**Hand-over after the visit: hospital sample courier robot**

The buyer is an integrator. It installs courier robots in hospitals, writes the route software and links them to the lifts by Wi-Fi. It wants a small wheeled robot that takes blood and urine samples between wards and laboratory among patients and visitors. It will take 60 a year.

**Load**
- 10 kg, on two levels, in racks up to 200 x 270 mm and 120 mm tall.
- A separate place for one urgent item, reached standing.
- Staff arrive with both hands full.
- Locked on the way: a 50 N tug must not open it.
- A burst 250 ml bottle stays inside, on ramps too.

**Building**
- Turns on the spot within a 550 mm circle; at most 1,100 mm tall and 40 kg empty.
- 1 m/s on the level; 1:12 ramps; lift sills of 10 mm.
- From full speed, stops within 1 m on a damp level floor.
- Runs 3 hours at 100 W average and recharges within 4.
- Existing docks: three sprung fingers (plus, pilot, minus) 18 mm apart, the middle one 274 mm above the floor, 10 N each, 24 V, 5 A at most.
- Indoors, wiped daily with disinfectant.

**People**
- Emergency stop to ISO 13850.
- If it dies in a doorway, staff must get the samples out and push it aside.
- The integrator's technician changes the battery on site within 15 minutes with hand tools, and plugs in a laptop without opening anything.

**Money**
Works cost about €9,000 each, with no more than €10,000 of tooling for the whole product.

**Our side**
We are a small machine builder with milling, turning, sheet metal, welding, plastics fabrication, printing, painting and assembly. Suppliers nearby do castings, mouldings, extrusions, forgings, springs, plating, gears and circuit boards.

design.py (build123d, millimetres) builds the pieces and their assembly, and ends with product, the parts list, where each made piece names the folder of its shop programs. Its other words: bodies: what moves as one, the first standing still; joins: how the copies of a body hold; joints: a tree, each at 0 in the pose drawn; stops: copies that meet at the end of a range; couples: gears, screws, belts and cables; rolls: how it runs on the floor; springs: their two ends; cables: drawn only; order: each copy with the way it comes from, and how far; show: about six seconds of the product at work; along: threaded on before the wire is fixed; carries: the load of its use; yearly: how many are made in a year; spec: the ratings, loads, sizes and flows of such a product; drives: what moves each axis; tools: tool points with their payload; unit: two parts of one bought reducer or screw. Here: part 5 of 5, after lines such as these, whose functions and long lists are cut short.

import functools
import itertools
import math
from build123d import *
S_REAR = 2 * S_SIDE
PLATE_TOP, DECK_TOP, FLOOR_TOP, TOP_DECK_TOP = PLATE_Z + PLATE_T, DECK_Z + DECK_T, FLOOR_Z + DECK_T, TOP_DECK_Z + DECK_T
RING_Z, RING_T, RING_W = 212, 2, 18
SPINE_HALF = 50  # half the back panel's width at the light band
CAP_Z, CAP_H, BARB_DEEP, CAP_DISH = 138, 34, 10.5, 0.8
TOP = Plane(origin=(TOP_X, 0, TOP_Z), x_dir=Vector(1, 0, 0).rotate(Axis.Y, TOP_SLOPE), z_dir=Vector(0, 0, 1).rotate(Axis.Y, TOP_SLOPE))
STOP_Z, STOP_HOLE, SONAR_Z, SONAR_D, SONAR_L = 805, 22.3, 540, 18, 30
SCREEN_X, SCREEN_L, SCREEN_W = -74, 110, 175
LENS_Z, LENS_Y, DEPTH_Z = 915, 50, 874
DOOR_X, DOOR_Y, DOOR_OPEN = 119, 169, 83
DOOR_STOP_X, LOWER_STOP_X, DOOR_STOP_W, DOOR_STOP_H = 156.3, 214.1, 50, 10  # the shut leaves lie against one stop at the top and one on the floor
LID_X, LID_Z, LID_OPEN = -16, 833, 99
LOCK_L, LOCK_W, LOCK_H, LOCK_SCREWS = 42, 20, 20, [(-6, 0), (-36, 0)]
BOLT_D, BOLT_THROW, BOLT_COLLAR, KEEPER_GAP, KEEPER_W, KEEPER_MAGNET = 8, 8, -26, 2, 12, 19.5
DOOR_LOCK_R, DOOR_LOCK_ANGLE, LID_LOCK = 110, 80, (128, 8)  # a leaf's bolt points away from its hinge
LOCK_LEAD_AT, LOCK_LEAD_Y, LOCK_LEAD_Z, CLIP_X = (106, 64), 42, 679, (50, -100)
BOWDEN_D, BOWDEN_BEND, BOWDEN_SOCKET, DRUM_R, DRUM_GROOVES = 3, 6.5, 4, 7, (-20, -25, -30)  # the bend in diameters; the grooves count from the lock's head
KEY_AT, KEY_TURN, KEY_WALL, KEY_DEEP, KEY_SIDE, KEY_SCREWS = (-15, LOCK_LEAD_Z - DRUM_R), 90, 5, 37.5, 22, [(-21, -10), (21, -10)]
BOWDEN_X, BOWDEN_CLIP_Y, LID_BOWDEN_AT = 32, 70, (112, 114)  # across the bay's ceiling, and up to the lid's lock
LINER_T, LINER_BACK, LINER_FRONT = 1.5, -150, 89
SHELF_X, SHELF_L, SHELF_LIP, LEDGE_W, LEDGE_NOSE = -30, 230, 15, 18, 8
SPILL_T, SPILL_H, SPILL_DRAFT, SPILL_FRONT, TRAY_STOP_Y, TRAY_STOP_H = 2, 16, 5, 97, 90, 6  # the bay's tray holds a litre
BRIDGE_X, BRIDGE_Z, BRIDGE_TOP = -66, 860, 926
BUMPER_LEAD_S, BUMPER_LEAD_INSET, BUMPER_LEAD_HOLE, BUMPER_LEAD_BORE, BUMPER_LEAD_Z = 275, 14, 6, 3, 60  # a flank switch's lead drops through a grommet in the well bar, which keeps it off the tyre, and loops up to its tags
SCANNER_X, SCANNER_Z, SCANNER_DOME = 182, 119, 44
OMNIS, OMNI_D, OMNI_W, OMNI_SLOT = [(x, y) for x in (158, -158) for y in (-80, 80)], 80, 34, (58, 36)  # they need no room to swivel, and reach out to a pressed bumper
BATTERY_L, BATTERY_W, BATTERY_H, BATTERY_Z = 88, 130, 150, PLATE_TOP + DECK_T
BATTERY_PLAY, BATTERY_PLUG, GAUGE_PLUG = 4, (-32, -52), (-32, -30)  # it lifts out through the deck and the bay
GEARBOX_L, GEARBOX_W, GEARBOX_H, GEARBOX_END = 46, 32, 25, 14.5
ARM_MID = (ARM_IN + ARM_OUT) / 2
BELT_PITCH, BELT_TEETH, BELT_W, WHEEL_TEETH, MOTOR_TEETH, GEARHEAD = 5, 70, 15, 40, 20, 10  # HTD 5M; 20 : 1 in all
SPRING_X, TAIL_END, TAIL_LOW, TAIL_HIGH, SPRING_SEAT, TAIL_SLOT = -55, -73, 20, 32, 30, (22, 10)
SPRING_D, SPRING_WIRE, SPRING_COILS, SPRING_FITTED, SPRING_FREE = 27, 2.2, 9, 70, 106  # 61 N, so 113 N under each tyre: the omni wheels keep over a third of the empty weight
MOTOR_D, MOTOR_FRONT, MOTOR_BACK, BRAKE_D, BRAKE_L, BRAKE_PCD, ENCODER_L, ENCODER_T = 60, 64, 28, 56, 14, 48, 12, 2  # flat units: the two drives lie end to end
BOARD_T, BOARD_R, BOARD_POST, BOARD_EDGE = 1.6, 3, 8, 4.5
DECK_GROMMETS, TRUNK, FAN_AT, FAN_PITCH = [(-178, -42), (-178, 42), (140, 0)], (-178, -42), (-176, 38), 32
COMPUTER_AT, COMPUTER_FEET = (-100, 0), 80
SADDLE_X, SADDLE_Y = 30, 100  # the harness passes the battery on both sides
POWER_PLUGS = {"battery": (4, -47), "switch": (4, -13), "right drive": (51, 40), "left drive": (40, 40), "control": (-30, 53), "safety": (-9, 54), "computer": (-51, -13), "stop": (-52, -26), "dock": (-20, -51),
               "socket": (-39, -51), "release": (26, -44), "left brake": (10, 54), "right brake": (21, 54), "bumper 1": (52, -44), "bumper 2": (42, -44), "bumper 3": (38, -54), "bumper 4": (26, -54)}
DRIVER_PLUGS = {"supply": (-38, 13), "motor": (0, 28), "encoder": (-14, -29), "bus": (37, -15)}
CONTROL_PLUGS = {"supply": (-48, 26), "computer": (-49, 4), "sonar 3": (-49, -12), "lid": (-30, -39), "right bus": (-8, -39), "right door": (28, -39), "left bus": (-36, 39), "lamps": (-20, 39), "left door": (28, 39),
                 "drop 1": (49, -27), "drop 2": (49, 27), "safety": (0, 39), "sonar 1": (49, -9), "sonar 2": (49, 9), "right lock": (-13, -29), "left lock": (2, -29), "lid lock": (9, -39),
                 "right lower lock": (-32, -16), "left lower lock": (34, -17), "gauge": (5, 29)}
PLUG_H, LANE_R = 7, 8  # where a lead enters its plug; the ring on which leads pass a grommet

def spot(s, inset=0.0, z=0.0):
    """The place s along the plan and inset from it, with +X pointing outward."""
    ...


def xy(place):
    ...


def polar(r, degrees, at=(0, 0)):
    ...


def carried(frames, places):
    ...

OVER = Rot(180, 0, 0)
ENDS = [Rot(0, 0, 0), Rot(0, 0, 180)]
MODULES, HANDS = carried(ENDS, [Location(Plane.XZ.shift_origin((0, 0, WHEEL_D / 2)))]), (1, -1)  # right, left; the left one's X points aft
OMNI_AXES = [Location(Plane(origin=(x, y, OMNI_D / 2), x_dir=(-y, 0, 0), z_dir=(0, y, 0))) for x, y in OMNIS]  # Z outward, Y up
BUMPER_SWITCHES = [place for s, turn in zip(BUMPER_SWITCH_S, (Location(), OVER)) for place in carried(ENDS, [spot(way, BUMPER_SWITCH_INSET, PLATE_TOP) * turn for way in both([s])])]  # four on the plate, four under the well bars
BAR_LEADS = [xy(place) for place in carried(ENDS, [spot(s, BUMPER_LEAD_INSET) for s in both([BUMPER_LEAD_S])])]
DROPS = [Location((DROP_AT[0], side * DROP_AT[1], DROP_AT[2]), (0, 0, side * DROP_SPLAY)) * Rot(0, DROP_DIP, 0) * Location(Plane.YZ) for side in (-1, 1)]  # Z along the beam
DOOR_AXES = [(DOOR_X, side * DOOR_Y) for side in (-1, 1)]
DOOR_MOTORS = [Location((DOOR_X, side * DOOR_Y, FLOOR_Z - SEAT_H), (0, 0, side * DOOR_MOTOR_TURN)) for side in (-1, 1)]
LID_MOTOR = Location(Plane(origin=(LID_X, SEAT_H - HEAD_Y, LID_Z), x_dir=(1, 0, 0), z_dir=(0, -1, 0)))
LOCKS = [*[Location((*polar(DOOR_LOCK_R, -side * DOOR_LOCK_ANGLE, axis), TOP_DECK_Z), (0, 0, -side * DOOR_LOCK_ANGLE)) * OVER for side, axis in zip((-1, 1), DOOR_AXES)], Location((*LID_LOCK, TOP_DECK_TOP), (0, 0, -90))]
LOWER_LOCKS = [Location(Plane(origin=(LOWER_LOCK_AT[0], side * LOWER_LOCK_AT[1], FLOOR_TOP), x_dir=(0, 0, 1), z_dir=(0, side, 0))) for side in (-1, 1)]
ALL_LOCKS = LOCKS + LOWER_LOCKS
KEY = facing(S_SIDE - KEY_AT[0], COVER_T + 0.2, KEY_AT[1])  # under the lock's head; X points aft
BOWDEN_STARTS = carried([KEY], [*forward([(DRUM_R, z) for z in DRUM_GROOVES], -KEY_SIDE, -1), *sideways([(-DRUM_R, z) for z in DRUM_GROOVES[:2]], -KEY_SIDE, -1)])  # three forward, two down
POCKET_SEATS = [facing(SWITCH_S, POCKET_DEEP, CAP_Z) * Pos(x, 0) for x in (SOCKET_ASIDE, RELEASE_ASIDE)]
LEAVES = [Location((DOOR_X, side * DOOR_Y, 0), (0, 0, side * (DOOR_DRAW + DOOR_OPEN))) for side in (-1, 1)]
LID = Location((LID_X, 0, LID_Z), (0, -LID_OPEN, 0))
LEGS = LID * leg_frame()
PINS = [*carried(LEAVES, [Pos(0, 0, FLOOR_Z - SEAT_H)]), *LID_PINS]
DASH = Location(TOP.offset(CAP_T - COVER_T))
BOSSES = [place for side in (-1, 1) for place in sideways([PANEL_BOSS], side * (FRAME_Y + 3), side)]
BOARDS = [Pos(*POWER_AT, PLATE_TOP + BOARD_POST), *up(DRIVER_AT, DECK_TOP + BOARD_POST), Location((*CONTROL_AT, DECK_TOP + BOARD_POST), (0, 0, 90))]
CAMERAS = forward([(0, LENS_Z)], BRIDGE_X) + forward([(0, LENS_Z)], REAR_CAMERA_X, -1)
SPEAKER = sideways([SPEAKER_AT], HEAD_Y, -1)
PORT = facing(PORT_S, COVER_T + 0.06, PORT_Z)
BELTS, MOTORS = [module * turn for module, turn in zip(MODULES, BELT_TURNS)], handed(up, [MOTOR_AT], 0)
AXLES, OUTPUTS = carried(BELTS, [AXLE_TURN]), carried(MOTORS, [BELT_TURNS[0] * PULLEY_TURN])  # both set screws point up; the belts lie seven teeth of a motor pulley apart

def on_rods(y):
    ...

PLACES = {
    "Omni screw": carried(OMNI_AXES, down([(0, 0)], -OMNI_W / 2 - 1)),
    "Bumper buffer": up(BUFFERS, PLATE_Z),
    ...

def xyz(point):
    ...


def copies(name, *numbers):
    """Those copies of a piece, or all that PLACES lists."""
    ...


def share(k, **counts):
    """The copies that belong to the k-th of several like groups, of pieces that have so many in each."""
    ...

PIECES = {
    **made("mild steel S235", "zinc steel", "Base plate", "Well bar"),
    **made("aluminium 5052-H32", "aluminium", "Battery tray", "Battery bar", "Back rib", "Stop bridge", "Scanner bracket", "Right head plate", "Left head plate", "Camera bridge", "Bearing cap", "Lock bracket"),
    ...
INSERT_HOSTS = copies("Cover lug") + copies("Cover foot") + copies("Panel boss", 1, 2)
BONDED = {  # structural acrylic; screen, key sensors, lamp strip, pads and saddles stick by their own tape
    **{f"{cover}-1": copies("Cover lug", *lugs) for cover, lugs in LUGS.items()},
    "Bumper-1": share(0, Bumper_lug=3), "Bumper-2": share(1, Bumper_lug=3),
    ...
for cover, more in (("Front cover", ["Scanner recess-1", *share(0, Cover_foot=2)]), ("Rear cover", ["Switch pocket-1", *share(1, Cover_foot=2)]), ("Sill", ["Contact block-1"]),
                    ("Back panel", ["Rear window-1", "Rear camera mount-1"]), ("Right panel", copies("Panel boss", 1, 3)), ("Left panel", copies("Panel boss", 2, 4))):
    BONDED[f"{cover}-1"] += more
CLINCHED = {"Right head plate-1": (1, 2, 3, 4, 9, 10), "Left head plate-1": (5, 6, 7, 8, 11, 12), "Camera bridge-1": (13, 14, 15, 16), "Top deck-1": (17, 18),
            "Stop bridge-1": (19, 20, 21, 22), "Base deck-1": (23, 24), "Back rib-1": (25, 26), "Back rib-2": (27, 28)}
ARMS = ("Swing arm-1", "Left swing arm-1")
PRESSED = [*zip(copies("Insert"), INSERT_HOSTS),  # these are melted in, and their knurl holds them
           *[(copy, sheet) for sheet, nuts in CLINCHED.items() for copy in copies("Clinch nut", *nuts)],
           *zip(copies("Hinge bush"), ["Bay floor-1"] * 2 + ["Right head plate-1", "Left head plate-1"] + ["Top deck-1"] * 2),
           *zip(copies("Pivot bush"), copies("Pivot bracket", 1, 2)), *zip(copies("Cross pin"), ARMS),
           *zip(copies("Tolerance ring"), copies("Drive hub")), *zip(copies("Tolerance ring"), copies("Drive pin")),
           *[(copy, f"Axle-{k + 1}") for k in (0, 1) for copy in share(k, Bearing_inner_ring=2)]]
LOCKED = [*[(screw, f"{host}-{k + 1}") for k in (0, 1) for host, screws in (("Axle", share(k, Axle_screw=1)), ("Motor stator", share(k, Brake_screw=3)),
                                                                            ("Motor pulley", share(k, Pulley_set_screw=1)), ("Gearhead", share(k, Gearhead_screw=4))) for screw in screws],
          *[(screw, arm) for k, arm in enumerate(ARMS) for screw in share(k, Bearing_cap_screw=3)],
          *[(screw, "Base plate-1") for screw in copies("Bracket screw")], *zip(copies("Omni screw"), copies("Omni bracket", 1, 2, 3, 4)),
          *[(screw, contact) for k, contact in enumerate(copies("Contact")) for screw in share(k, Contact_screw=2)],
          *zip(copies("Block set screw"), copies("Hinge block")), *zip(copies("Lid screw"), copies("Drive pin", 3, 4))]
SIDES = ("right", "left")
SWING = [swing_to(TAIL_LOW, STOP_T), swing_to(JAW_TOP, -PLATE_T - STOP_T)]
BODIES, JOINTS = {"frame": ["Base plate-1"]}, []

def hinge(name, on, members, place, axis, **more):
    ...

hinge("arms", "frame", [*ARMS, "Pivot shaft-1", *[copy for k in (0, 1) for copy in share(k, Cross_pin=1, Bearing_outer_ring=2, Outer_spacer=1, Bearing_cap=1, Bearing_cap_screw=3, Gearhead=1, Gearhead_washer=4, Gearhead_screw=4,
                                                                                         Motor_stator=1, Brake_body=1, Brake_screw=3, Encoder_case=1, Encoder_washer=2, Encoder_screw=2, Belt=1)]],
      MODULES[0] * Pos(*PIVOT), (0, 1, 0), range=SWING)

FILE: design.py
for k, side in enumerate(SIDES):
    hinge(f"{side} wheel", "arms", share(k, Axle=1, Bearing_inner_ring=2, Inner_spacer=1, Pulley_spacer=1, Pulley_key=1, Hub_key=1, Wheel_pulley=1, Wheel_hub=1, Tyre=1, Axle_washer=1, Axle_screw=1), MODULES[k] * Pos(0, 0, ARM_MID), (0, 1, 0))
    hinge(f"{side} pulley", "arms", share(k, Gearhead_output=1, Motor_key=1, Motor_pulley=1, Pulley_set_screw=1), MOTORS[k] * Pos(0, 0, ARM_MID), (0, 1, 0))
    hinge(f"{side} rotor", "arms", share(k, Motor_rotor=1, Brake_disc=1, Encoder_disc=1, Encoder_set_screw=1), MOTORS[k], (0, 1, 0))
    hinge(f"{side} door", "frame", [f"{side.capitalize()} door-1", f"{side.capitalize()} keeper-1", f"{side.capitalize()} lower keeper-1", *copies("Keeper magnet", k + 1, k + 4),
                                    *share(k, Door_rib=1, Hinge_guard=1, Hinge_block=2, Block_set_screw=2, Hinge_pin=1, Drive_pin=1, Tolerance_ring=1, Drive_hub=1, Worm_motor_shaft=1)], Pos(*DOOR_AXES[k], FLOOR_TOP), (0, 0, 1 - 2 * k), range=[DOOR_OPEN - 90, DOOR_OPEN])
hinge("lid", "frame", ["Lid-1", "Lid pane-1", *copies("Pane rail", 1, 2), *copies("Hinge cap"), "Keeper magnet-3", *copies("Lid screw"), *copies("Drive pin", 3, 4), "Tolerance ring-3", "Drive hub-3", "Worm motor shaft-3"], LID, (0, 1, 0), range=[0, LID_OPEN])
SHUT = {"right door": DOOR_OPEN, "left door": DOOR_OPEN, "lid": LID_OPEN}
BOLTS = {**{f"{joint} bolt": joint for joint in SHUT}, **{f"{side} lower bolt": f"{side} door" for side in SIDES}}
for k, ((bolt, joint), lock) in enumerate(zip(BOLTS.items(), ALL_LOCKS)):
    BODIES[bolt] = share(k, Lock_bolt=1)
    JOINTS.append({"name": bolt, "type": "slide", "on": "frame", "moves": bolt, "at": xyz((lock * Pos(-LOCK_L / 2, 0, LOCK_H / 2)).position), "axis": xyz(lock.x_axis.direction),
                   "range": [0, BOLT_THROW], "after": {joint: SHUT[joint]}})
hinge("key", "frame", ["Cam lock plug-1", "Release drum-1"], KEY, -KEY.z_axis.direction, range=[0, KEY_TURN])
for k, place in enumerate(OMNI_AXES):
    hinge(f"omni wheel {k + 1}", "frame", share(k, Omni_wheel=1), place, (0, 1, 0))

# ---- Order of assembly
UP, DOWN, FORE, AFT, RIGHT, LEFT = (0, 0, 1), (0, 0, -1), (1, 0, 0), (-1, 0, 0), (0, -1, 0), (0, 1, 0)


def put(names, way=None, travel=40):
    names = [names] if isinstance(names, str) else names
    return [{"put": names, **({"from": xyz(way), "travel": travel} if way else {})}]


def fit(name, *numbers, travel=25):
    """Steps that bring copies in along their own axes."""
    ways = {}
    for copy in copies(name, *numbers):
        ways.setdefault(tuple(xyz(PLACES[name][int(copy.split("-")[-1]) - 1].z_axis.direction)), []).append(copy)
    return [step for way, names in ways.items() for step in put(names, way, travel)]


def group(name, way, travel, *steps):
    return [{"group": name, "steps": sum(steps, [])}, *put(f"@{name}", way, travel)]


def through_bay(names, lift):
    """In at the open doors, and down."""
    return [{**put(names)[0], "path": [[0, 0, lift], [480, 0, 0]]}]


def under_tails(name):
    """Down behind the swing arms, and forward along the base plate."""
    return [{"put": copies(name, 1, 2), "path": [[-40, 0, 0], [0, 0, 120]]}]


def set_lugs(cover):
    """The frame is the covers' bonding jig: each lug gets its insert and is screwed on first, and the cover is then bonded onto the lugs with its seams set."""
    places = PLACES["Cover lug"] + PLACES["Cover foot"] + carried(BOSSES, [Rot(0, -90, 0)])
    return [step for n, (host, place) in enumerate(zip(INSERT_HOSTS, places), 1) if host in BONDED[f"{cover}-1"] for step in group(f"lug {n}", place.x_axis.direction, 30, put(host), fit("Insert", n, travel=8))]


def clinch(sheet, n=1):
    return put(f"{sheet}-{n}") + fit("Clinch nut", *CLINCHED[f"{sheet}-{n}"], travel=8)


def drive_module(k):
    out, above = MODULES[k].z_axis.direction, AXLES[k].x_axis.direction
    one = functools.partial(share, k)
    return group(f"{SIDES[k]} drive", out, 220,
                 put(ARMS[k]),
                 group(f"{SIDES[k]} axle", -out, 100, put(one(Axle=1)), put(share(2 * k, Bearing_outer_ring=1, Bearing_inner_ring=1), out, 100),  # pressed on by their inner rings
                       put(one(Outer_spacer=1, Inner_spacer=1), out, 90), put(share(2 * k + 1, Bearing_outer_ring=1, Bearing_inner_ring=1), out, 80)),
                 put(one(Bearing_cap=1), -out), fit("Bearing cap screw", *range(3 * k + 1, 3 * k + 4)), put(one(Pulley_spacer=1), out, 70), put(one(Pulley_key=1), above, 15),
                 put(one(Gearhead=1, Gearhead_output=1, Motor_stator=1, Motor_rotor=1), -out, 70), put(one(Gearhead_washer=4), out), fit("Gearhead screw", *range(4 * k + 1, 4 * k + 5), travel=40),
                 put(one(Brake_body=1, Brake_disc=1), -out, 50), fit("Brake screw", *range(3 * k + 1, 3 * k + 4), travel=45),
                 put(one(Encoder_case=1, Encoder_disc=1), -out), put(one(Encoder_washer=2), -out), fit("Encoder screw", 2 * k + 1, 2 * k + 2), fit("Encoder set screw", k + 1),
                 put(one(Motor_key=1), OUTPUTS[k].x_axis.direction, 10),
                 group(f"{SIDES[k]} belt", out, 70, put(one(Wheel_pulley=1, Motor_pulley=1)), [{"put": one(Belt=1), "in_place": "wound"}]),
                 fit("Pulley set screw", k + 1), put(one(Hub_key=1), above, 15),
                 group(f"{SIDES[k]} wheel", out, 50, put(one(Wheel_hub=1)), put(one(Tyre=1), out, 50)), put(one(Axle_washer=1), out), fit("Axle screw", k + 1))


def omni_unit(k):
    inward = -OMNI_AXES[k].z_axis.direction
    return group(f"omni {k + 1}", DOWN, 90, put(share(k, Omni_bracket=1)), put(share(k, Omni_wheel=1, Omni_sleeve=1), inward), fit("Omni screw", k + 1, travel=60))


def lower_lock(k):
    return group(f"{SIDES[k]} lower lock", UP, 80, put(share(k, Lock_bracket=1)), put(share(k + 3, Lock_body=1, Lock_bolt=1), LOWER_LOCKS[k].z_axis.direction), fit("Lock screw", 2 * k + 7, 2 * k + 8))


def worm_drive(k):
    out, screws = PINS[k].z_axis.direction, ((1, 2, 3), (4, 5, 6), (7, 8, 9, 10))[k]
    return group(f"worm drive {k + 1}", -out, 50, put(share(k, Worm_gear_motor=1, Worm_motor_shaft=1)),
                 group(f"slip pin {k + 1}", out, 25, put(share(k, Drive_pin=1)), put(share(k, Tolerance_ring=1), -out, 15), put(share(k, Drive_hub=1), -out, 15)),
                 fit("Motor seat", k + 1, travel=55)) + fit("Seat screw", *screws, travel=35)


def door_leaf(k):
    """In service a leaf comes off with its hinge pin pushed up and its drive let down."""
    side, inside = SIDES[k].capitalize(), -LEAVES[k].x_axis.direction
    return group(f"{SIDES[k]} leaf", UP, 420, put(f"{side} door-1"), put(share(k, Door_rib=1), inside), put(share(k, Hinge_guard=1), inside), put(share(2 * k, Hinge_block=1), DOWN), put(share(2 * k + 1, Hinge_block=1), UP),
                 group(f"{SIDES[k]} keeper", inside, 40, put(f"{side} keeper-1"), fit("Keeper magnet", k + 1, travel=10)),
                 group(f"{SIDES[k]} lower keeper", inside, 40, put(f"{side} lower keeper-1"), fit("Keeper magnet", k + 4, travel=10)),
                 fit("Hinge pin", k + 1, travel=40), fit("Block set screw", 2 * k + 2)) + fit("Block set screw", 2 * k + 1, travel=8)


POCKET_OUT, DASH_UP = PLACES["Switch"][0].z_axis.direction, TOP.z_dir
BODY_STEPS = [
    clinch("Base deck"), fit("Grommet", 1, 2, 3), fit("Wire saddle"), put(copies("Base pillar"), DOWN), fit("Pillar screw", *range(7, 13)), fit("Post"), fit("Post screw", 1, 2, 3, 4),
    fit("Board standoff", *range(5, 17)), put(["Driver board-1", "Driver board-2", "Control board-1"], UP), fit("Board screw", *range(5, 17)), fit("Floor standoff"), fit("Standoff nut"), fit("Band standoff"),
    lower_lock(0), lower_lock(1), fit("Lock foot screw"), set_lugs("Sill"), fit("Panel screw", 1, 2, 3, 4),
    group("sill", FORE, 150, put("Sill-1"), put("Contact block-1", AFT), fit("Contact"), fit("Contact screw", *range(1, 7)), fit("Ring terminal"), fit("Terminal washer"), fit("Contact screw", 7, 8, 9)),
    group("floor", UP, 460, put("Bay floor-1"), fit("Hinge bush", 1, 2), fit("Tray stop"), put("Door stop-2", UP), fit("Lead grommet", 2), worm_drive(0), worm_drive(1)), fit("Floor screw", 1, 2, 3, 4),
    put(copies("Slot nut"), UP, 380), put("Bay liner-1", UP, 400), fit("Liner grommet"),
    *[group(f"rib {n}", AFT, 40, clinch("Back rib", n), fit("Grommet", 2 * n + 3, 2 * n + 4)) for n in (1, 2)], fit("Rib screw"),
    fit("Frame washer", *range(1, 9)), fit("Liner screw"), [{"put": [ledge], "path": [[0, 30 * hand, 0], [0, 0, 230]]} for ledge, hand in zip(copies("Shelf ledge"), HANDS)], fit("Shelf screw"),
    put("Door pillar-1", RIGHT), put("Door pillar-2", LEFT), fit("Frame washer", *range(9, 13)), fit("Door pillar screw"), door_leaf(0), door_leaf(1),
    group("top deck", UP, 40, clinch("Top deck"), put("Door stop-1", DOWN), fit("Hinge bush", 5, 6), fit("Grommet", 4, 9), put(["Computer-1", "Fan-1"], UP), put("Fan guard-1", UP), fit("Computer screw"), fit("Fan screw"),
          fit("Lead grommet", 1), fit("Lead clip"), *[put(share(k, Lock_body=1, Lock_bolt=1), lock.z_axis.direction) for k, lock in enumerate(LOCKS)], fit("Lock screw", *range(1, 7)),
          group("key release", DOWN, 40, put("Release housing-1"), put("Release drum-1", LEFT, 45), put("Cam lock nut-1", AFT), put(["Cam lock barrel-1", "Cam lock plug-1"], LEFT, 25)), fit("Housing screw")),
    put("Lid tray-1", UP), fit("Post screw", 5, 6),
    group("head", AFT, 200,
          clinch("Camera bridge"), put(["Stereo camera-1", "Depth sensor-1"], FORE), fit("Camera screw", 1, 2, 3, 4),
          group("right cheek", RIGHT, 60, clinch("Right head plate"), fit("Hinge bush", 3), worm_drive(2)),
          group("left cheek", LEFT, 60, clinch("Left head plate"), fit("Hinge bush", 4), put("Drive pin-4", RIGHT, 50), put("Speaker-1", RIGHT), fit("Speaker screw")),
          group("stop", AFT, 60, clinch("Stop bridge"), put("Stop button-1", AFT, 50), fit("Switch nut", 2, travel=45)),
          fit("Bridge screw"), [{"put": ["Head front-1"], "path": [[12, 0, 0], [0, 0, 160]]}], fit("Ear screw"), put("Hinge cover-1", FORE, 50), put("Sensor window-1", FORE)),
    fit("Post screw", 7, 8), fit("Head foot screw"), put("Right shoulder-1", RIGHT, 70), put("Left shoulder-1", LEFT, 70), fit("Shoulder screw", travel=60),
    set_lugs("Back panel"), fit("Panel screw", 5, 12),
    group("back", AFT, 100, put("Back panel-1"), put("Rear window-1", AFT),
          group("rear camera", FORE, 60, put("Rear camera mount-1"), put("Stereo camera-2", AFT, 60), fit("Camera screw", 5, 6)),
          put("Sonar-3", AFT, 50), fit("Sonar nut", 3, travel=45)),
    set_lugs("Right panel"), set_lugs("Left panel"), fit("Panel screw", *range(6, 12)), fit("Panel screw", *range(13, 17), travel=300), fit("Boss screw"),
    group("right side", RIGHT, 220, put("Right panel-1"), put("Panel boss-3", LEFT)), group("left side", LEFT, 220, put("Left panel-1"), put("Panel boss-4", RIGHT)),
    group("band", DOWN, 170, put("Band ring-1"), put("Lamp carrier-1", UP), put("Lamp strip-1", UP), put("Light band-1", UP)), fit("Band screw"),
    put("Top cap-1", DASH_UP), fit("Top cap screw"), put("Touch screen-1", DASH_UP), group("top panel", DASH_UP, 40, put("Top panel-1"), fit("Magnet")),
    *[group(f"{side} key", DASH_UP, 30, put(share(k, Touch_key=1)), put(share(k, Key_sensor=1), -DASH_UP)) for k, side in enumerate(SIDES)],
    group("lid", LEGS.x_axis.direction, 60, put("Lid-1"), fit("Hinge cap"), fit("Keeper magnet", 3, travel=10), put("Lid pane-1", LEGS.z_axis.direction), put(copies("Pane rail", 1, 2), LEGS.z_axis.direction)), fit("Lid screw"),
]
ORDER = sum([
    put("Base plate-1"), fit("Stop pad", 3, 4), drive_module(0), drive_module(1),
    *[group(f"{side} pivot", DOWN, 50, put(share(k, Pivot_bracket=1)), fit("Pivot bush", k + 1)) for k, side in enumerate(SIDES)], *[omni_unit(k) for k in range(len(OMNIS))], fit("Bracket screw"),
    put("Pivot shaft-1", RIGHT, 350), fit("Cross pin"), under_tails("Rod nut"), put(copies("Spring", 1, 2), UP, 100), put(copies("Spring seat", 1, 2), UP), fit("Spring rod", travel=120),
    under_tails("Stop pad"),  # first, with the arms propped at mid travel, each rod is set and its nut locked on the plate with 8 N m
    put(copies("Bumper buffer"), DOWN), fit("Sonar", 1, 2, travel=45), fit("Sonar nut", 1, 2, travel=45),
    put("Battery tray-1", UP), fit("Tray screw"),
    group("scanner", UP, 40, put("Scanner bracket-1"), put("Laser scanner-1", FORE), fit("Scanner screw")), fit("Plate screw"),
    fit("Board standoff", 1, 2, 3, 4), put("Power board-1", UP), fit("Board screw", 1, 2, 3, 4),
    put(copies("Well bar", 1, 2), UP), fit("Well screw"), fit("Well grommet"), put(share(0, Bumper_switch=4), UP), fit("Switch screw", *range(1, 9)),
    group("body", UP, 170, *BODY_STEPS), fit("Pillar screw", *range(1, 7)),
    through_bay("Battery-1", FLOOR_TOP + DOOR_STOP_H - BATTERY_Z + 5),
    [{"group": "battery bar", "steps": put("Battery bar-1") + put(copies("Battery pad"), DOWN)}], through_bay("@battery bar", 100), through_bay(copies("Bar screw"), 100),
    through_bay("Floor hatch-1", 60), through_bay(copies("Floor screw", 5, 6, 7, 8), 60),
    through_bay("Spill tray-1", DOOR_STOP_H + 1), through_bay("Mat-1", SPILL_H), through_bay("Shelf-1", LEDGE_NOSE + 2), through_bay("Mat-2", SHELF_LIP + 2),
    through_bay("Upper spill tray-1", 40), through_bay("Upper mat-1", 40),
    set_lugs("Front cover"), set_lugs("Rear cover"), fit("Base cover screw"),
    group("front cover", FORE, 230, put("Front cover-1"),
          group("recess", AFT, 80, put("Scanner recess-1"), *[put(share(k, Drop_sensor=1), -place.z_axis.direction, 25) for k, place in enumerate(DROPS)], fit("Drop sensor screw"))), fit("Recess screw", travel=70),
    group("rear cover", AFT, 230, put("Rear cover-1"), put("Switch pocket-1", -POCKET_OUT), put(["Main switch-1", "Charge socket-1", "Brake release switch-1"], POCKET_OUT, 60),
          fit("Switch nut", 1, travel=40), fit("Socket nut"), fit("Release nut"), put("Socket cap-1", POCKET_OUT),
          put("Port panel-1", PORT.z_axis.direction), put("Service port-1", -PORT.z_axis.direction), fit("Port screw")),
    put(share(1, Bumper_switch=4), DOWN), fit("Switch screw", *range(9, 17)), put(copies("Bumper lug"), DOWN, 15), fit("Buffer screw", travel=15), put("Bumper-1", FORE, 180), put("Bumper-2", AFT, 180),
], [])


# ---- Harness
def lead(d, *corners, on="frame", finish="black rubber", bend=3.4):
    """A cable round those corners, each bent to so many diameters. It starts on that body and ends on the frame."""
    points = [Vector(corner) for corner in corners]
    ways = [(b - a).normalized() for a, b in zip(points, points[1:])]
    through = [[on, xyz(points[0]), xyz(ways[0])]]
    for corner, before, after in zip(points[1:], ways, ways[1:]):
        cut = bend * d * math.tan(math.radians(before.get_angle(after)) / 2)
        through += [["frame", xyz(corner - before * cut), xyz(before)], ["frame", xyz(corner + after * cut), xyz(after)]]
    if on != "frame":  # the first bend and the run after it hang free
        through[1:3] = [[on, *through[1][1:]]]
    return {"d": d, "finish": finish, "through": through + [["frame", xyz(points[-1]), xyz(ways[-1])]]}


def plug(board, name, z, aside=0):
    """Down from the height z into a plug; aside: to one of its pins."""
    x, y, top = (BOARDS[board] * Pos(*(POWER_PLUGS, DRIVER_PLUGS, DRIVER_PLUGS, CONTROL_PLUGS)[board][name]) * Pos(aside, 0, BOARD_T + PLUG_H)).position
    return [(x, y, z), (x, y, top)]


def lane(grommet, k, z0, z1):
    """Through a grommet, at one of eight places round its middle."""
    x, y = DECK_GROMMETS[grommet] if k is None else polar(LANE_R, 45 * k, DECK_GROMMETS[grommet])
    return [(x, y, z0), (x, y, z1)]


def saddle_way(side, k, z, end=-25):
    """From the front past the battery, at one of five places in a wire saddle."""
    return [(x, side * (SADDLE_Y + 5.5 * (k - 2)), z) for x in (SADDLE_X + 20, end)]


def out_of(place, depth, run):
    """From the back of a unit that is so deep."""
    return [(place * Pos(0, 0, -z)).position for z in (depth, depth + run)]


def into_computer(k, z):
    """Up the trunk and into the computer's back."""
    return [lane(0, k, z, z)[0], (COMPUTER_AT[0] - 49, lane(0, k, z, z)[0][1], z)]


def beside_computer(x, side, z0, z1):
    return [(x, side * 85, z0), (x, side * 85, z1), (x, side * 58, z1)]


def motor_lead(k, d, name, rise, along, place, way, z):
    start = MOTORS[k] * Pos(0, rise, along)
    return lead(d, start.position, (*xy(start), 190), *lane(2, place[k], 190, z), *saddle_way(2 * k - 1, way, z, -12), *plug(k + 1, name, z), on="arms")


def past_battery(side, y, z):
    """Under the deck, from front to rear."""
    return [(x, side * y, z) for x in (BATTERY_L / 2 + 16, -BATTERY_L / 2)]


def brake_lead(k):
    start = MOTORS[k] * Pos(0, BRAKE_D / 2, MOTOR_BACK - 9)
    return lead(2.5, start.position, (*xy(start), 205), *past_battery(2 * k - 1, 74, 205), *plug(0, f"{SIDES[k]} brake", 205), on="arms")


def off_switch(place, tag, z):
    """From one of a bumper switch's tags to the height z."""
    x, y, top = (place * Pos(-4.6, tag, 4.8)).position
    return [(x, y, top), (x, y, z)]

def bumper_leads(k):
    """Half of one bumper's loop, in two cores: from the power board to the switch at the nose, and on to the one at the flank."""
    nose, flank, end, way = BUMPER_SWITCHES[k], BUMPER_SWITCHES[k + 4], ENDS[k // 2], 2 * (k % 2) - 1
    run = [(end * spot(way * s, 15, 96)).position for s in (125, 165, 205, 245)]
    onward = [(146, way * 84, 112), (146, way * 84, 212), *past_battery(way, 84, 212)] if k < 2 else []  # the front ones pass behind the scanner recess
    return [lead(2.5, *off_switch(nose, -8 * way, 112 if k < 2 else 120), *onward, *plug(0, f"bumper {k + 1}", 212 if k < 2 else 120)),
            lead(2.5, *off_switch(nose, 8 * way, 96), *run, (*BAR_LEADS[k], 96), (*BAR_LEADS[k], BUMPER_LEAD_Z), *off_switch(flank, -8 * way, BUMPER_LEAD_Z)[::-1])]


def behind_lock(k, z, *runs):
    return [(ALL_LOCKS[k] * Pos(-LOCK_L - run, 0, z)).position for run in runs]


def lock_lead(k, name):
    """Along the bay's ceiling, through the liner and down behind it."""
    out, y = behind_lock(k, LOCK_H - 3.5, 0, 14), LOCK_LEAD_Y + (-3.2, 3.2, 0)[k]
    down_to = [(*LOCK_LEAD_AT, z) for z in (out[0].Z, LOCK_LEAD_Z)] if k == 2 else [(95, out[1].Y, out[1].Z)]
    return lead(3, *out, *down_to, (CLIP_X[0] + 20, y, LOCK_LEAD_Z), (LINER_BACK - 7, y, LOCK_LEAD_Z), *lane(1, (7, 1, 0)[k], LOCK_LEAD_Z, 302), *plug(3, name, 302))


def lower_lock_lead(k):
    out = behind_lock(k + 3, LOCK_H - 3.5, 0, 16)
    return lead(3, *out, (120, out[1].Y, out[1].Z), *saddle_way(2 * k - 1, 0, 272), *plug(3, f"{SIDES[k]} lower lock", 272))


def bowden(start, k, *corners):
    """A lined conduit from a socket of the release housing to that of a lock."""
    return lead(BOWDEN_D, (BOWDEN_STARTS[start] * Pos(0, 0, -BOWDEN_SOCKET)).position, *corners, *behind_lock(k, LOCK_H / 2, (28, 28, 58, 25, 25)[k], 0), finish="grey rubber", bend=BOWDEN_BEND)


def upper_bowden(k):
    """Through the liner's left side, and along the bay's ceiling."""
    start = (0, 2, 1)[k]
    x, y, end = BOWDEN_X + 3.2 * (start - 1), BOWDEN_STARTS[start].position.Y, behind_lock(k, LOCK_H / 2, 28)[0].Y
    lid_y = 2 * LID_BOWDEN_AT[1] - behind_lock(2, 0, 58)[0].Y
    onward = ([(x, 140, LOCK_LEAD_Z), (x, 100, LOCK_LEAD_Z + 5), (x, end, LOCK_LEAD_Z + 5)], [(x, end, LOCK_LEAD_Z)], [(x, lid_y, LOCK_LEAD_Z), (2 * LID_BOWDEN_AT[0] - LID_LOCK[0], lid_y, LOCK_LEAD_Z)])[k]
    return bowden(start, k, (x, y, LOCK_LEAD_Z), *onward)


def lower_bowden(k):
    """Down behind the left panel, and forward over the base deck."""
    end = behind_lock(k + 3, LOCK_H / 2, 25)[0]
    (x, y), way, z = xy(BOWDEN_STARTS[k + 3]), SADDLE_Y + 4 * (2 * k - 1), end.Z + 3.5 * (1 - k)
    return bowden(k + 3, k + 3, (x, y, z), (x, way, z), (SADDLE_X + 25, way, z), (120, end.Y, end.Z))


# Rails
#   24 V, 15 A      battery, 15 A fuse and main switch to the power board; from it the computer (3 A fuse) and the drivers' logic (1 A fuse)
#   24 V drive      a 7.5 A fuse to each driver board, through both safety relays; a resistor precharges it, so that the contacts close on no current
#   24 V brake      1 A fuse, both safety relays and the controller's switch; or, ahead of the main switch, a 1 A fuse and the release switch
#   12 V, 5 A       converter and 5 A fuse on the power board; control board, light band (1 A fuse), sonars and drop sensors (0.5 A fuse)
#   12 V door       through both safety relays; door and lid motors (1.3 A stalled, 1.5 A limit), five locks (0.35 A each, 2.5 A fuse)
#   5 V and 3.3 V   converters on the control board and on each driver board; logic, encoders, position sensors. Scanner, cameras, screen, keys and fan take the computer's USB
#   charge, 5 A     contacts on the sill (plus, pilot, minus) with a step-up charger on the power board, or the hand socket, each through two diodes in parallel, and a 7.5 A fuse to the battery
#                   The step-up charger takes at most 5 A from a dock's 24 V, and charges the battery up to 29.2 V
#                   On the dock the computer sleeps, and the controller switches light band, sonars and drop sensors off
#                   The controller reads the dock's voltage, and the battery's own fuel gauge by CAN. The hand charger's plug joins the socket's third pin to minus:
#                   that holds the drivers stopped and the brakes shut, whatever the controller asks, and the controller reads it
# Stop loop (0.5 A fuse): release switch, and one contact of the stop button for each of two force-guided relays
#   Any break cuts all five motors, the locks and the brakes' own supply: the brakes close whatever the turning motors feed back, and the bolts stay out
#   The relays hold themselves. They come in again only when a person confirms on the screen, and only if neither has welded
#   The key in the left side draws all five bolts without power; lid and leaves then open by hand against their slip rings, and the floor hatch can be reached
# Bumpers: the four switches of each make a loop of their own, FRONT and REAR, which latches nothing. Both loops go to both drivers and to the controller
#   While one is open the drivers brake, and then give torque only away from it; if the encoders still turn toward it, the controller drops the relays
#   The scanner slows the robot to 0.08 m/s near things; from that it stops in 2.5 of the 3.5 that a bumper has left after its switch breaks
#   With the grey cap pulled off and the release switch in, the drives are dead and the robot is pushed; a flat battery is bridged by the hand charger beside it
# Cooling air comes in under the skirt, rises past the boards, behind the liner and through the fan, and leaves by the slots at the lid's hinge
# Loads and inputs
#   wheel motors (6 A peak)   three half bridges on each driver board, lead "motor"; they short the windings at a stop or over 31 V
#   wheel brakes (0.3 A)      power board, lead "brake"
#   wheel encoders            driver board, lead "encoder"; the drivers talk to the controller by CAN, lead "bus"
#   door and lid motors       one bridge each on the control board; their position sensors share the lead, and are zeroed where the locks read shut
#   locks and their reed switches, drop sensors, sonars, light band   control board, one lead each
#   stop button, bumper switches, release switch, hand socket   power board; the controller reads them by the lead "safety", and the bumpers reach the drivers by the lead "bus"
#   scanner, cameras, screen, keys, speaker, fan, service port, controller   computer, one lead each
POLES = ((2, "red rubber"), (-2, "black rubber"))
CABLES = [
    lead(7, (*BATTERY_PLUG, BATTERY_Z + BATTERY_H + 5), (*BATTERY_PLUG, 268), (-75, -63, 268), (-140, -63, 268), *lane(0, None, 268, 170), *plug(0, "battery", 140), finish="red rubber"),
    lead(3, *[(*GAUGE_PLUG, z) for z in (BATTERY_Z + BATTERY_H + 5, 266)], *plug(3, "gauge", 266), finish="grey rubber"),
    lead(6, *out_of(PLACES["Switch"][0], 32, 26), *plug(0, "switch", 176), finish="red rubber"),
    lead(4, *out_of(POCKET_SEATS[0], 22, 16), (-146, -92, CAP_Z), *plug(0, "socket", CAP_Z)),
    lead(4, *out_of(POCKET_SEATS[1], 22, 22), *plug(0, "release", CAP_Z), finish="yellow rubber"),
    *[lead(2.5, (place * Pos(16, 0, 2.2)).position, (place * Pos(26, 0, 2.2)).position, (place * Pos(26, 0, 40)).position, *saddle_way(1, n, 292, -100), *lane(1, None if n == 1 else 1 + n / 2, 292, 150), *plug(0, "dock", 130, 3.96 * (n - 1)), finish=("red rubber", "grey rubber", "black rubber")[n])
      for n, place in enumerate(PLACES["Ring terminal"])],
    lead(4, *out_of(PLACES["Switch"][1], 40, 22), *lane(0, 2, 760, 190), *plug(0, "stop", 140), finish="yellow rubber"),
    lead(5, *plug(0, "computer", 130)[::-1], lane(0, 3, 180, 0)[0], *into_computer(3, 716)),
    *[lead(5, *plug(0, f"{side} drive", 130)[::-1], *lane(1, (7, 3)[k], 180, 280), *plug(k + 1, "supply", 280), finish="red rubber") for k, side in enumerate(SIDES)],
    lead(5, *plug(0, "control", 130)[::-1], *lane(1, 4, 180, 288), *plug(3, "supply", 288)),
    lead(4, *plug(0, "safety", 130)[::-1], *lane(1, 5, 180, 272), *plug(3, "safety", 272), finish="yellow rubber"),
    *[motor_lead(k, *route) for k in (0, 1) for route in ((5, "motor", MOTOR_D / 2 + 5, MOTOR_BACK + 10, (5, 3), 0, 284), (4, "encoder", 16, MOTOR_BACK - BRAKE_L - 7, (6, 2), 4, 288))],
    *[brake_lead(k) for k in (0, 1)],
    *[lock_lead(k, f"{name} lock") for k, name in enumerate((*SIDES, "lid"))],
    *[lower_lock_lead(k) for k in (0, 1)],
    *[upper_bowden(k) for k in (0, 1, 2)],
    *[lower_bowden(k) for k in (0, 1)],
    *[lead(3, *plug(k + 1, "bus", 272)[::-1], *plug(3, f"{side} bus", 272), finish="grey rubber") for k, side in enumerate(SIDES)],
    *[lead(4, (DOOR_MOTORS[k] * Pos(-71.5, 0, -GEARBOX_H / 2)).position, (DOOR_MOTORS[k] * Pos(-84, 0, -GEARBOX_H / 2)).position, saddle_way(2 * k - 1, 2, 276.5, (-66, -110)[k])[1], *plug(3, f"{side} door", 276.5)) for k, side in enumerate(SIDES)],
    lead(4, (LID_MOTOR * Pos(-71.5, 0, -GEARBOX_H / 2)).position, (LID_MOTOR * Pos(-115, 0, -GEARBOX_H / 2)).position, *lane(0, 6, 780, 292), *plug(3, "lid", 292)),
    *[lead(1.5, *[spot(S_REAR - SPINE_HALF + s, RING_W - 3.2, 224 + up_by).position for s in (-4, 16)], *lane(1, 2.5 + up_by / 10, 216 + up_by, 270 + up_by), *plug(3, "lamps", 270 + up_by, 0.6 * up_by), finish=colour) for up_by, colour in POLES],
    *[cable for k in range(4) for cable in bumper_leads(k)],
    *[lead(4, *out_of(place, 14, 12), *lane(2, (7, 1)[k], 208, 268), *saddle_way(2 * k - 1, 3, 268, -60), *plug(3, f"drop {k + 1}", 268), finish="grey rubber") for k, place in enumerate(DROPS)],
    *[lead(2.5, *out_of(PLACES["Sonar"][k], SONAR_L, 60), *lane(k, (7, 6)[k], 190, 268), *plug(3, f"sonar {k + 1}", 268), finish="grey rubber") for k in (0, 1)],
    lead(2.5, *out_of(PLACES["Sonar"][2], SONAR_L, 12), *lane(1, None, 500, 299), *plug(3, "sonar 3", 299), finish="grey rubber"),
    lead(4, (SCANNER_X - 25, 0, SCANNER_Z + 15), *lane(2, None, SCANNER_Z + 15, 294), *saddle_way(-1, 2, 294, -110), lane(0, 0, 294, 0)[0], *into_computer(0, 712), finish="grey rubber"),
    lead(4, *plug(3, "computer", 282)[::-1], lane(0, 1, 282, 0)[0], *into_computer(1, 724), finish="grey rubber"),
    lead(4, *out_of(PORT, 26, 18), lane(0, 5, 200, 0)[0], *into_computer(5, 728), finish="grey rubber"),
    lead(4, *out_of(CAMERAS[0], 0, 24), *beside_computer(-90, 1, 860, 712), finish="grey rubber"),
    lead(4, (BRIDGE_X, 0, DEPTH_Z), (-105, 0, DEPTH_Z), *beside_computer(-105, 1, 830, 712), finish="grey rubber"),
    lead(4, *out_of(CAMERAS[1], 0, 48), *beside_computer(-120, 1, 860, 712), finish="grey rubber"),
    lead(4, *out_of(DASH * Pos(SCREEN_X, -40), 11, 25), *beside_computer(-120, -1, 870, 712), finish="grey rubber"),
    *[lead(2.5, *out_of(place * Pos(-8.5, 0), 7, 20), *beside_computer(-132, 2 * k - 1, 880, 724), finish="grey rubber") for k, place in enumerate(PLACES["Key sensor"])],
    lead(2.5, *out_of(SPEAKER[0] * OVER, 18, 15), *beside_computer(-75, 1, 760, 724)[1:]),
    *[lead(1.5, *[(x, FAN_AT[1] + aside, TOP_DECK_TOP + 5) for x in (FAN_AT[0] + 20, COMPUTER_AT[0] - 49)], finish=colour) for aside, colour in POLES],
]

product = {
    "name": "Hospital courier robot",
    "yearly": 60,
    "pieces": PIECES,
    "bodies": BODIES,
    "joins": [*[[copy, host, "glue"] for host, bonded in BONDED.items() for copy in bonded], *[[*pair, "press"] for pair in PRESSED], ["Socket cap-1", "Switch pocket-1", "snap"],
              ["Spill tray-1", "Floor hatch-1", "rests"], ["Upper spill tray-1", "Lid tray-1", "rests"], ["Mat-1", "Spill tray-1", "rests"], ["Mat-2", "Shelf-1", "rests"], ["Upper mat-1", "Upper spill tray-1", "rests"], *[["Shelf-1", ledge, "rests"] for ledge in copies("Shelf ledge")],
              *[[*pair, "glue"] for pair in LOCKED], *[[*pair, "magnet"] for pair in zip(copies("Magnet"), copies("Top cap screw"))]],
    "joints": JOINTS,
    "stops": [{"joint": "arms", "at": at, "between": [arm, f"Stop pad-{k + 1 + 2 * n}"]} for k, arm in enumerate(ARMS) for n, at in enumerate(SWING)]
             + [{"joint": f"{side} door", "at": DOOR_OPEN, "between": [f"{side.capitalize()} door-1", "Door stop-1"]} for side in SIDES]
             + [{"joint": bolt, "at": at, "between": share(k, Lock_bolt=1, Lock_body=1)} for k, bolt in enumerate(BOLTS) for at in (0, BOLT_THROW)],
    "springs": [{"copy": f"Spring-{k + 1}", "from": ["arms", xyz(on_rods(SPRING_SEAT)[k].position)], "to": ["frame", xyz(on_rods(SPRING_SEAT + SPRING_FITTED)[k].position)]} for k in (0, 1)],
    "couples": [couple for k, side in enumerate(SIDES) for couple in (
        {"follows": f"{side} pulley", "drive": f"{side} wheel", "between": share(k, Motor_pulley=1, Wheel_pulley=1), "belt": f"Belt-{k + 1}"},
        {"follows": f"{side} rotor", "drive": f"{side} pulley", "ratio": GEARHEAD, "between": share(k, Motor_rotor=1, Gearhead_output=1), "unit": True})],
    "drives": [*[{"joint": f"{side} wheel", "by": share(k, Motor_stator=1, Motor_rotor=1), "rated": 3.2, "peak": 6, "speed": 900, "brake": True} for k, side in enumerate(SIDES)],
               *[{"joint": joint, "by": share(k, Worm_gear_motor=1, Worm_motor_shaft=1), "rated": 1.5, "peak": 2.5, "speed": 36} for k, joint in enumerate(SHUT)],  # the peak is where the tolerance ring slips
               *[{"joint": bolt, "by": share(k, Lock_body=1, Lock_bolt=1), "rated": 2, "peak": 5, "speed": 80} for k, bolt in enumerate(BOLTS)]],
    "rolls": {"along": FORE, "wheels": [*[[f"{side} wheel", f"Tyre-{k + 1}"] for k, side in enumerate(SIDES)], *[[f"omni wheel {n}", f"Omni wheel-{n}"] for n in range(1, len(OMNIS) + 1)]]},
    "tools": [{"on": "Spill tray-1", "at": [0, 0, FLOOR_TOP + SPILL_T], "payload_kg": 10}],
    "carries": [{"on": ["Floor hatch-1"], "newtons": 100}, {"on": ["Shelf-1"], "newtons": 100}],
    "cables": CABLES,
    "order": ORDER,
    "show": [{"move": {"right door": DOOR_OPEN, "left door": DOOR_OPEN}, "seconds": 1.2}, {"move": {"lid": LID_OPEN}, "seconds": 1}, {"move": dict.fromkeys(BOLTS, BOLT_THROW), "seconds": 0.2},
             {"light": True, "seconds": 0.3}, {"move": {"roll": 600}, "seconds": 1.8},
             {"move": dict.fromkeys(BOLTS, 0), "seconds": 0.2}, {"move": {"lid": 0}, "seconds": 1}, {"move": {"right door": 0, "left door": 0}, "seconds": 1.2}],
    "spec": {"grams": 35000, "volts": 24, "watts": 100, "run_hours": 3},
}
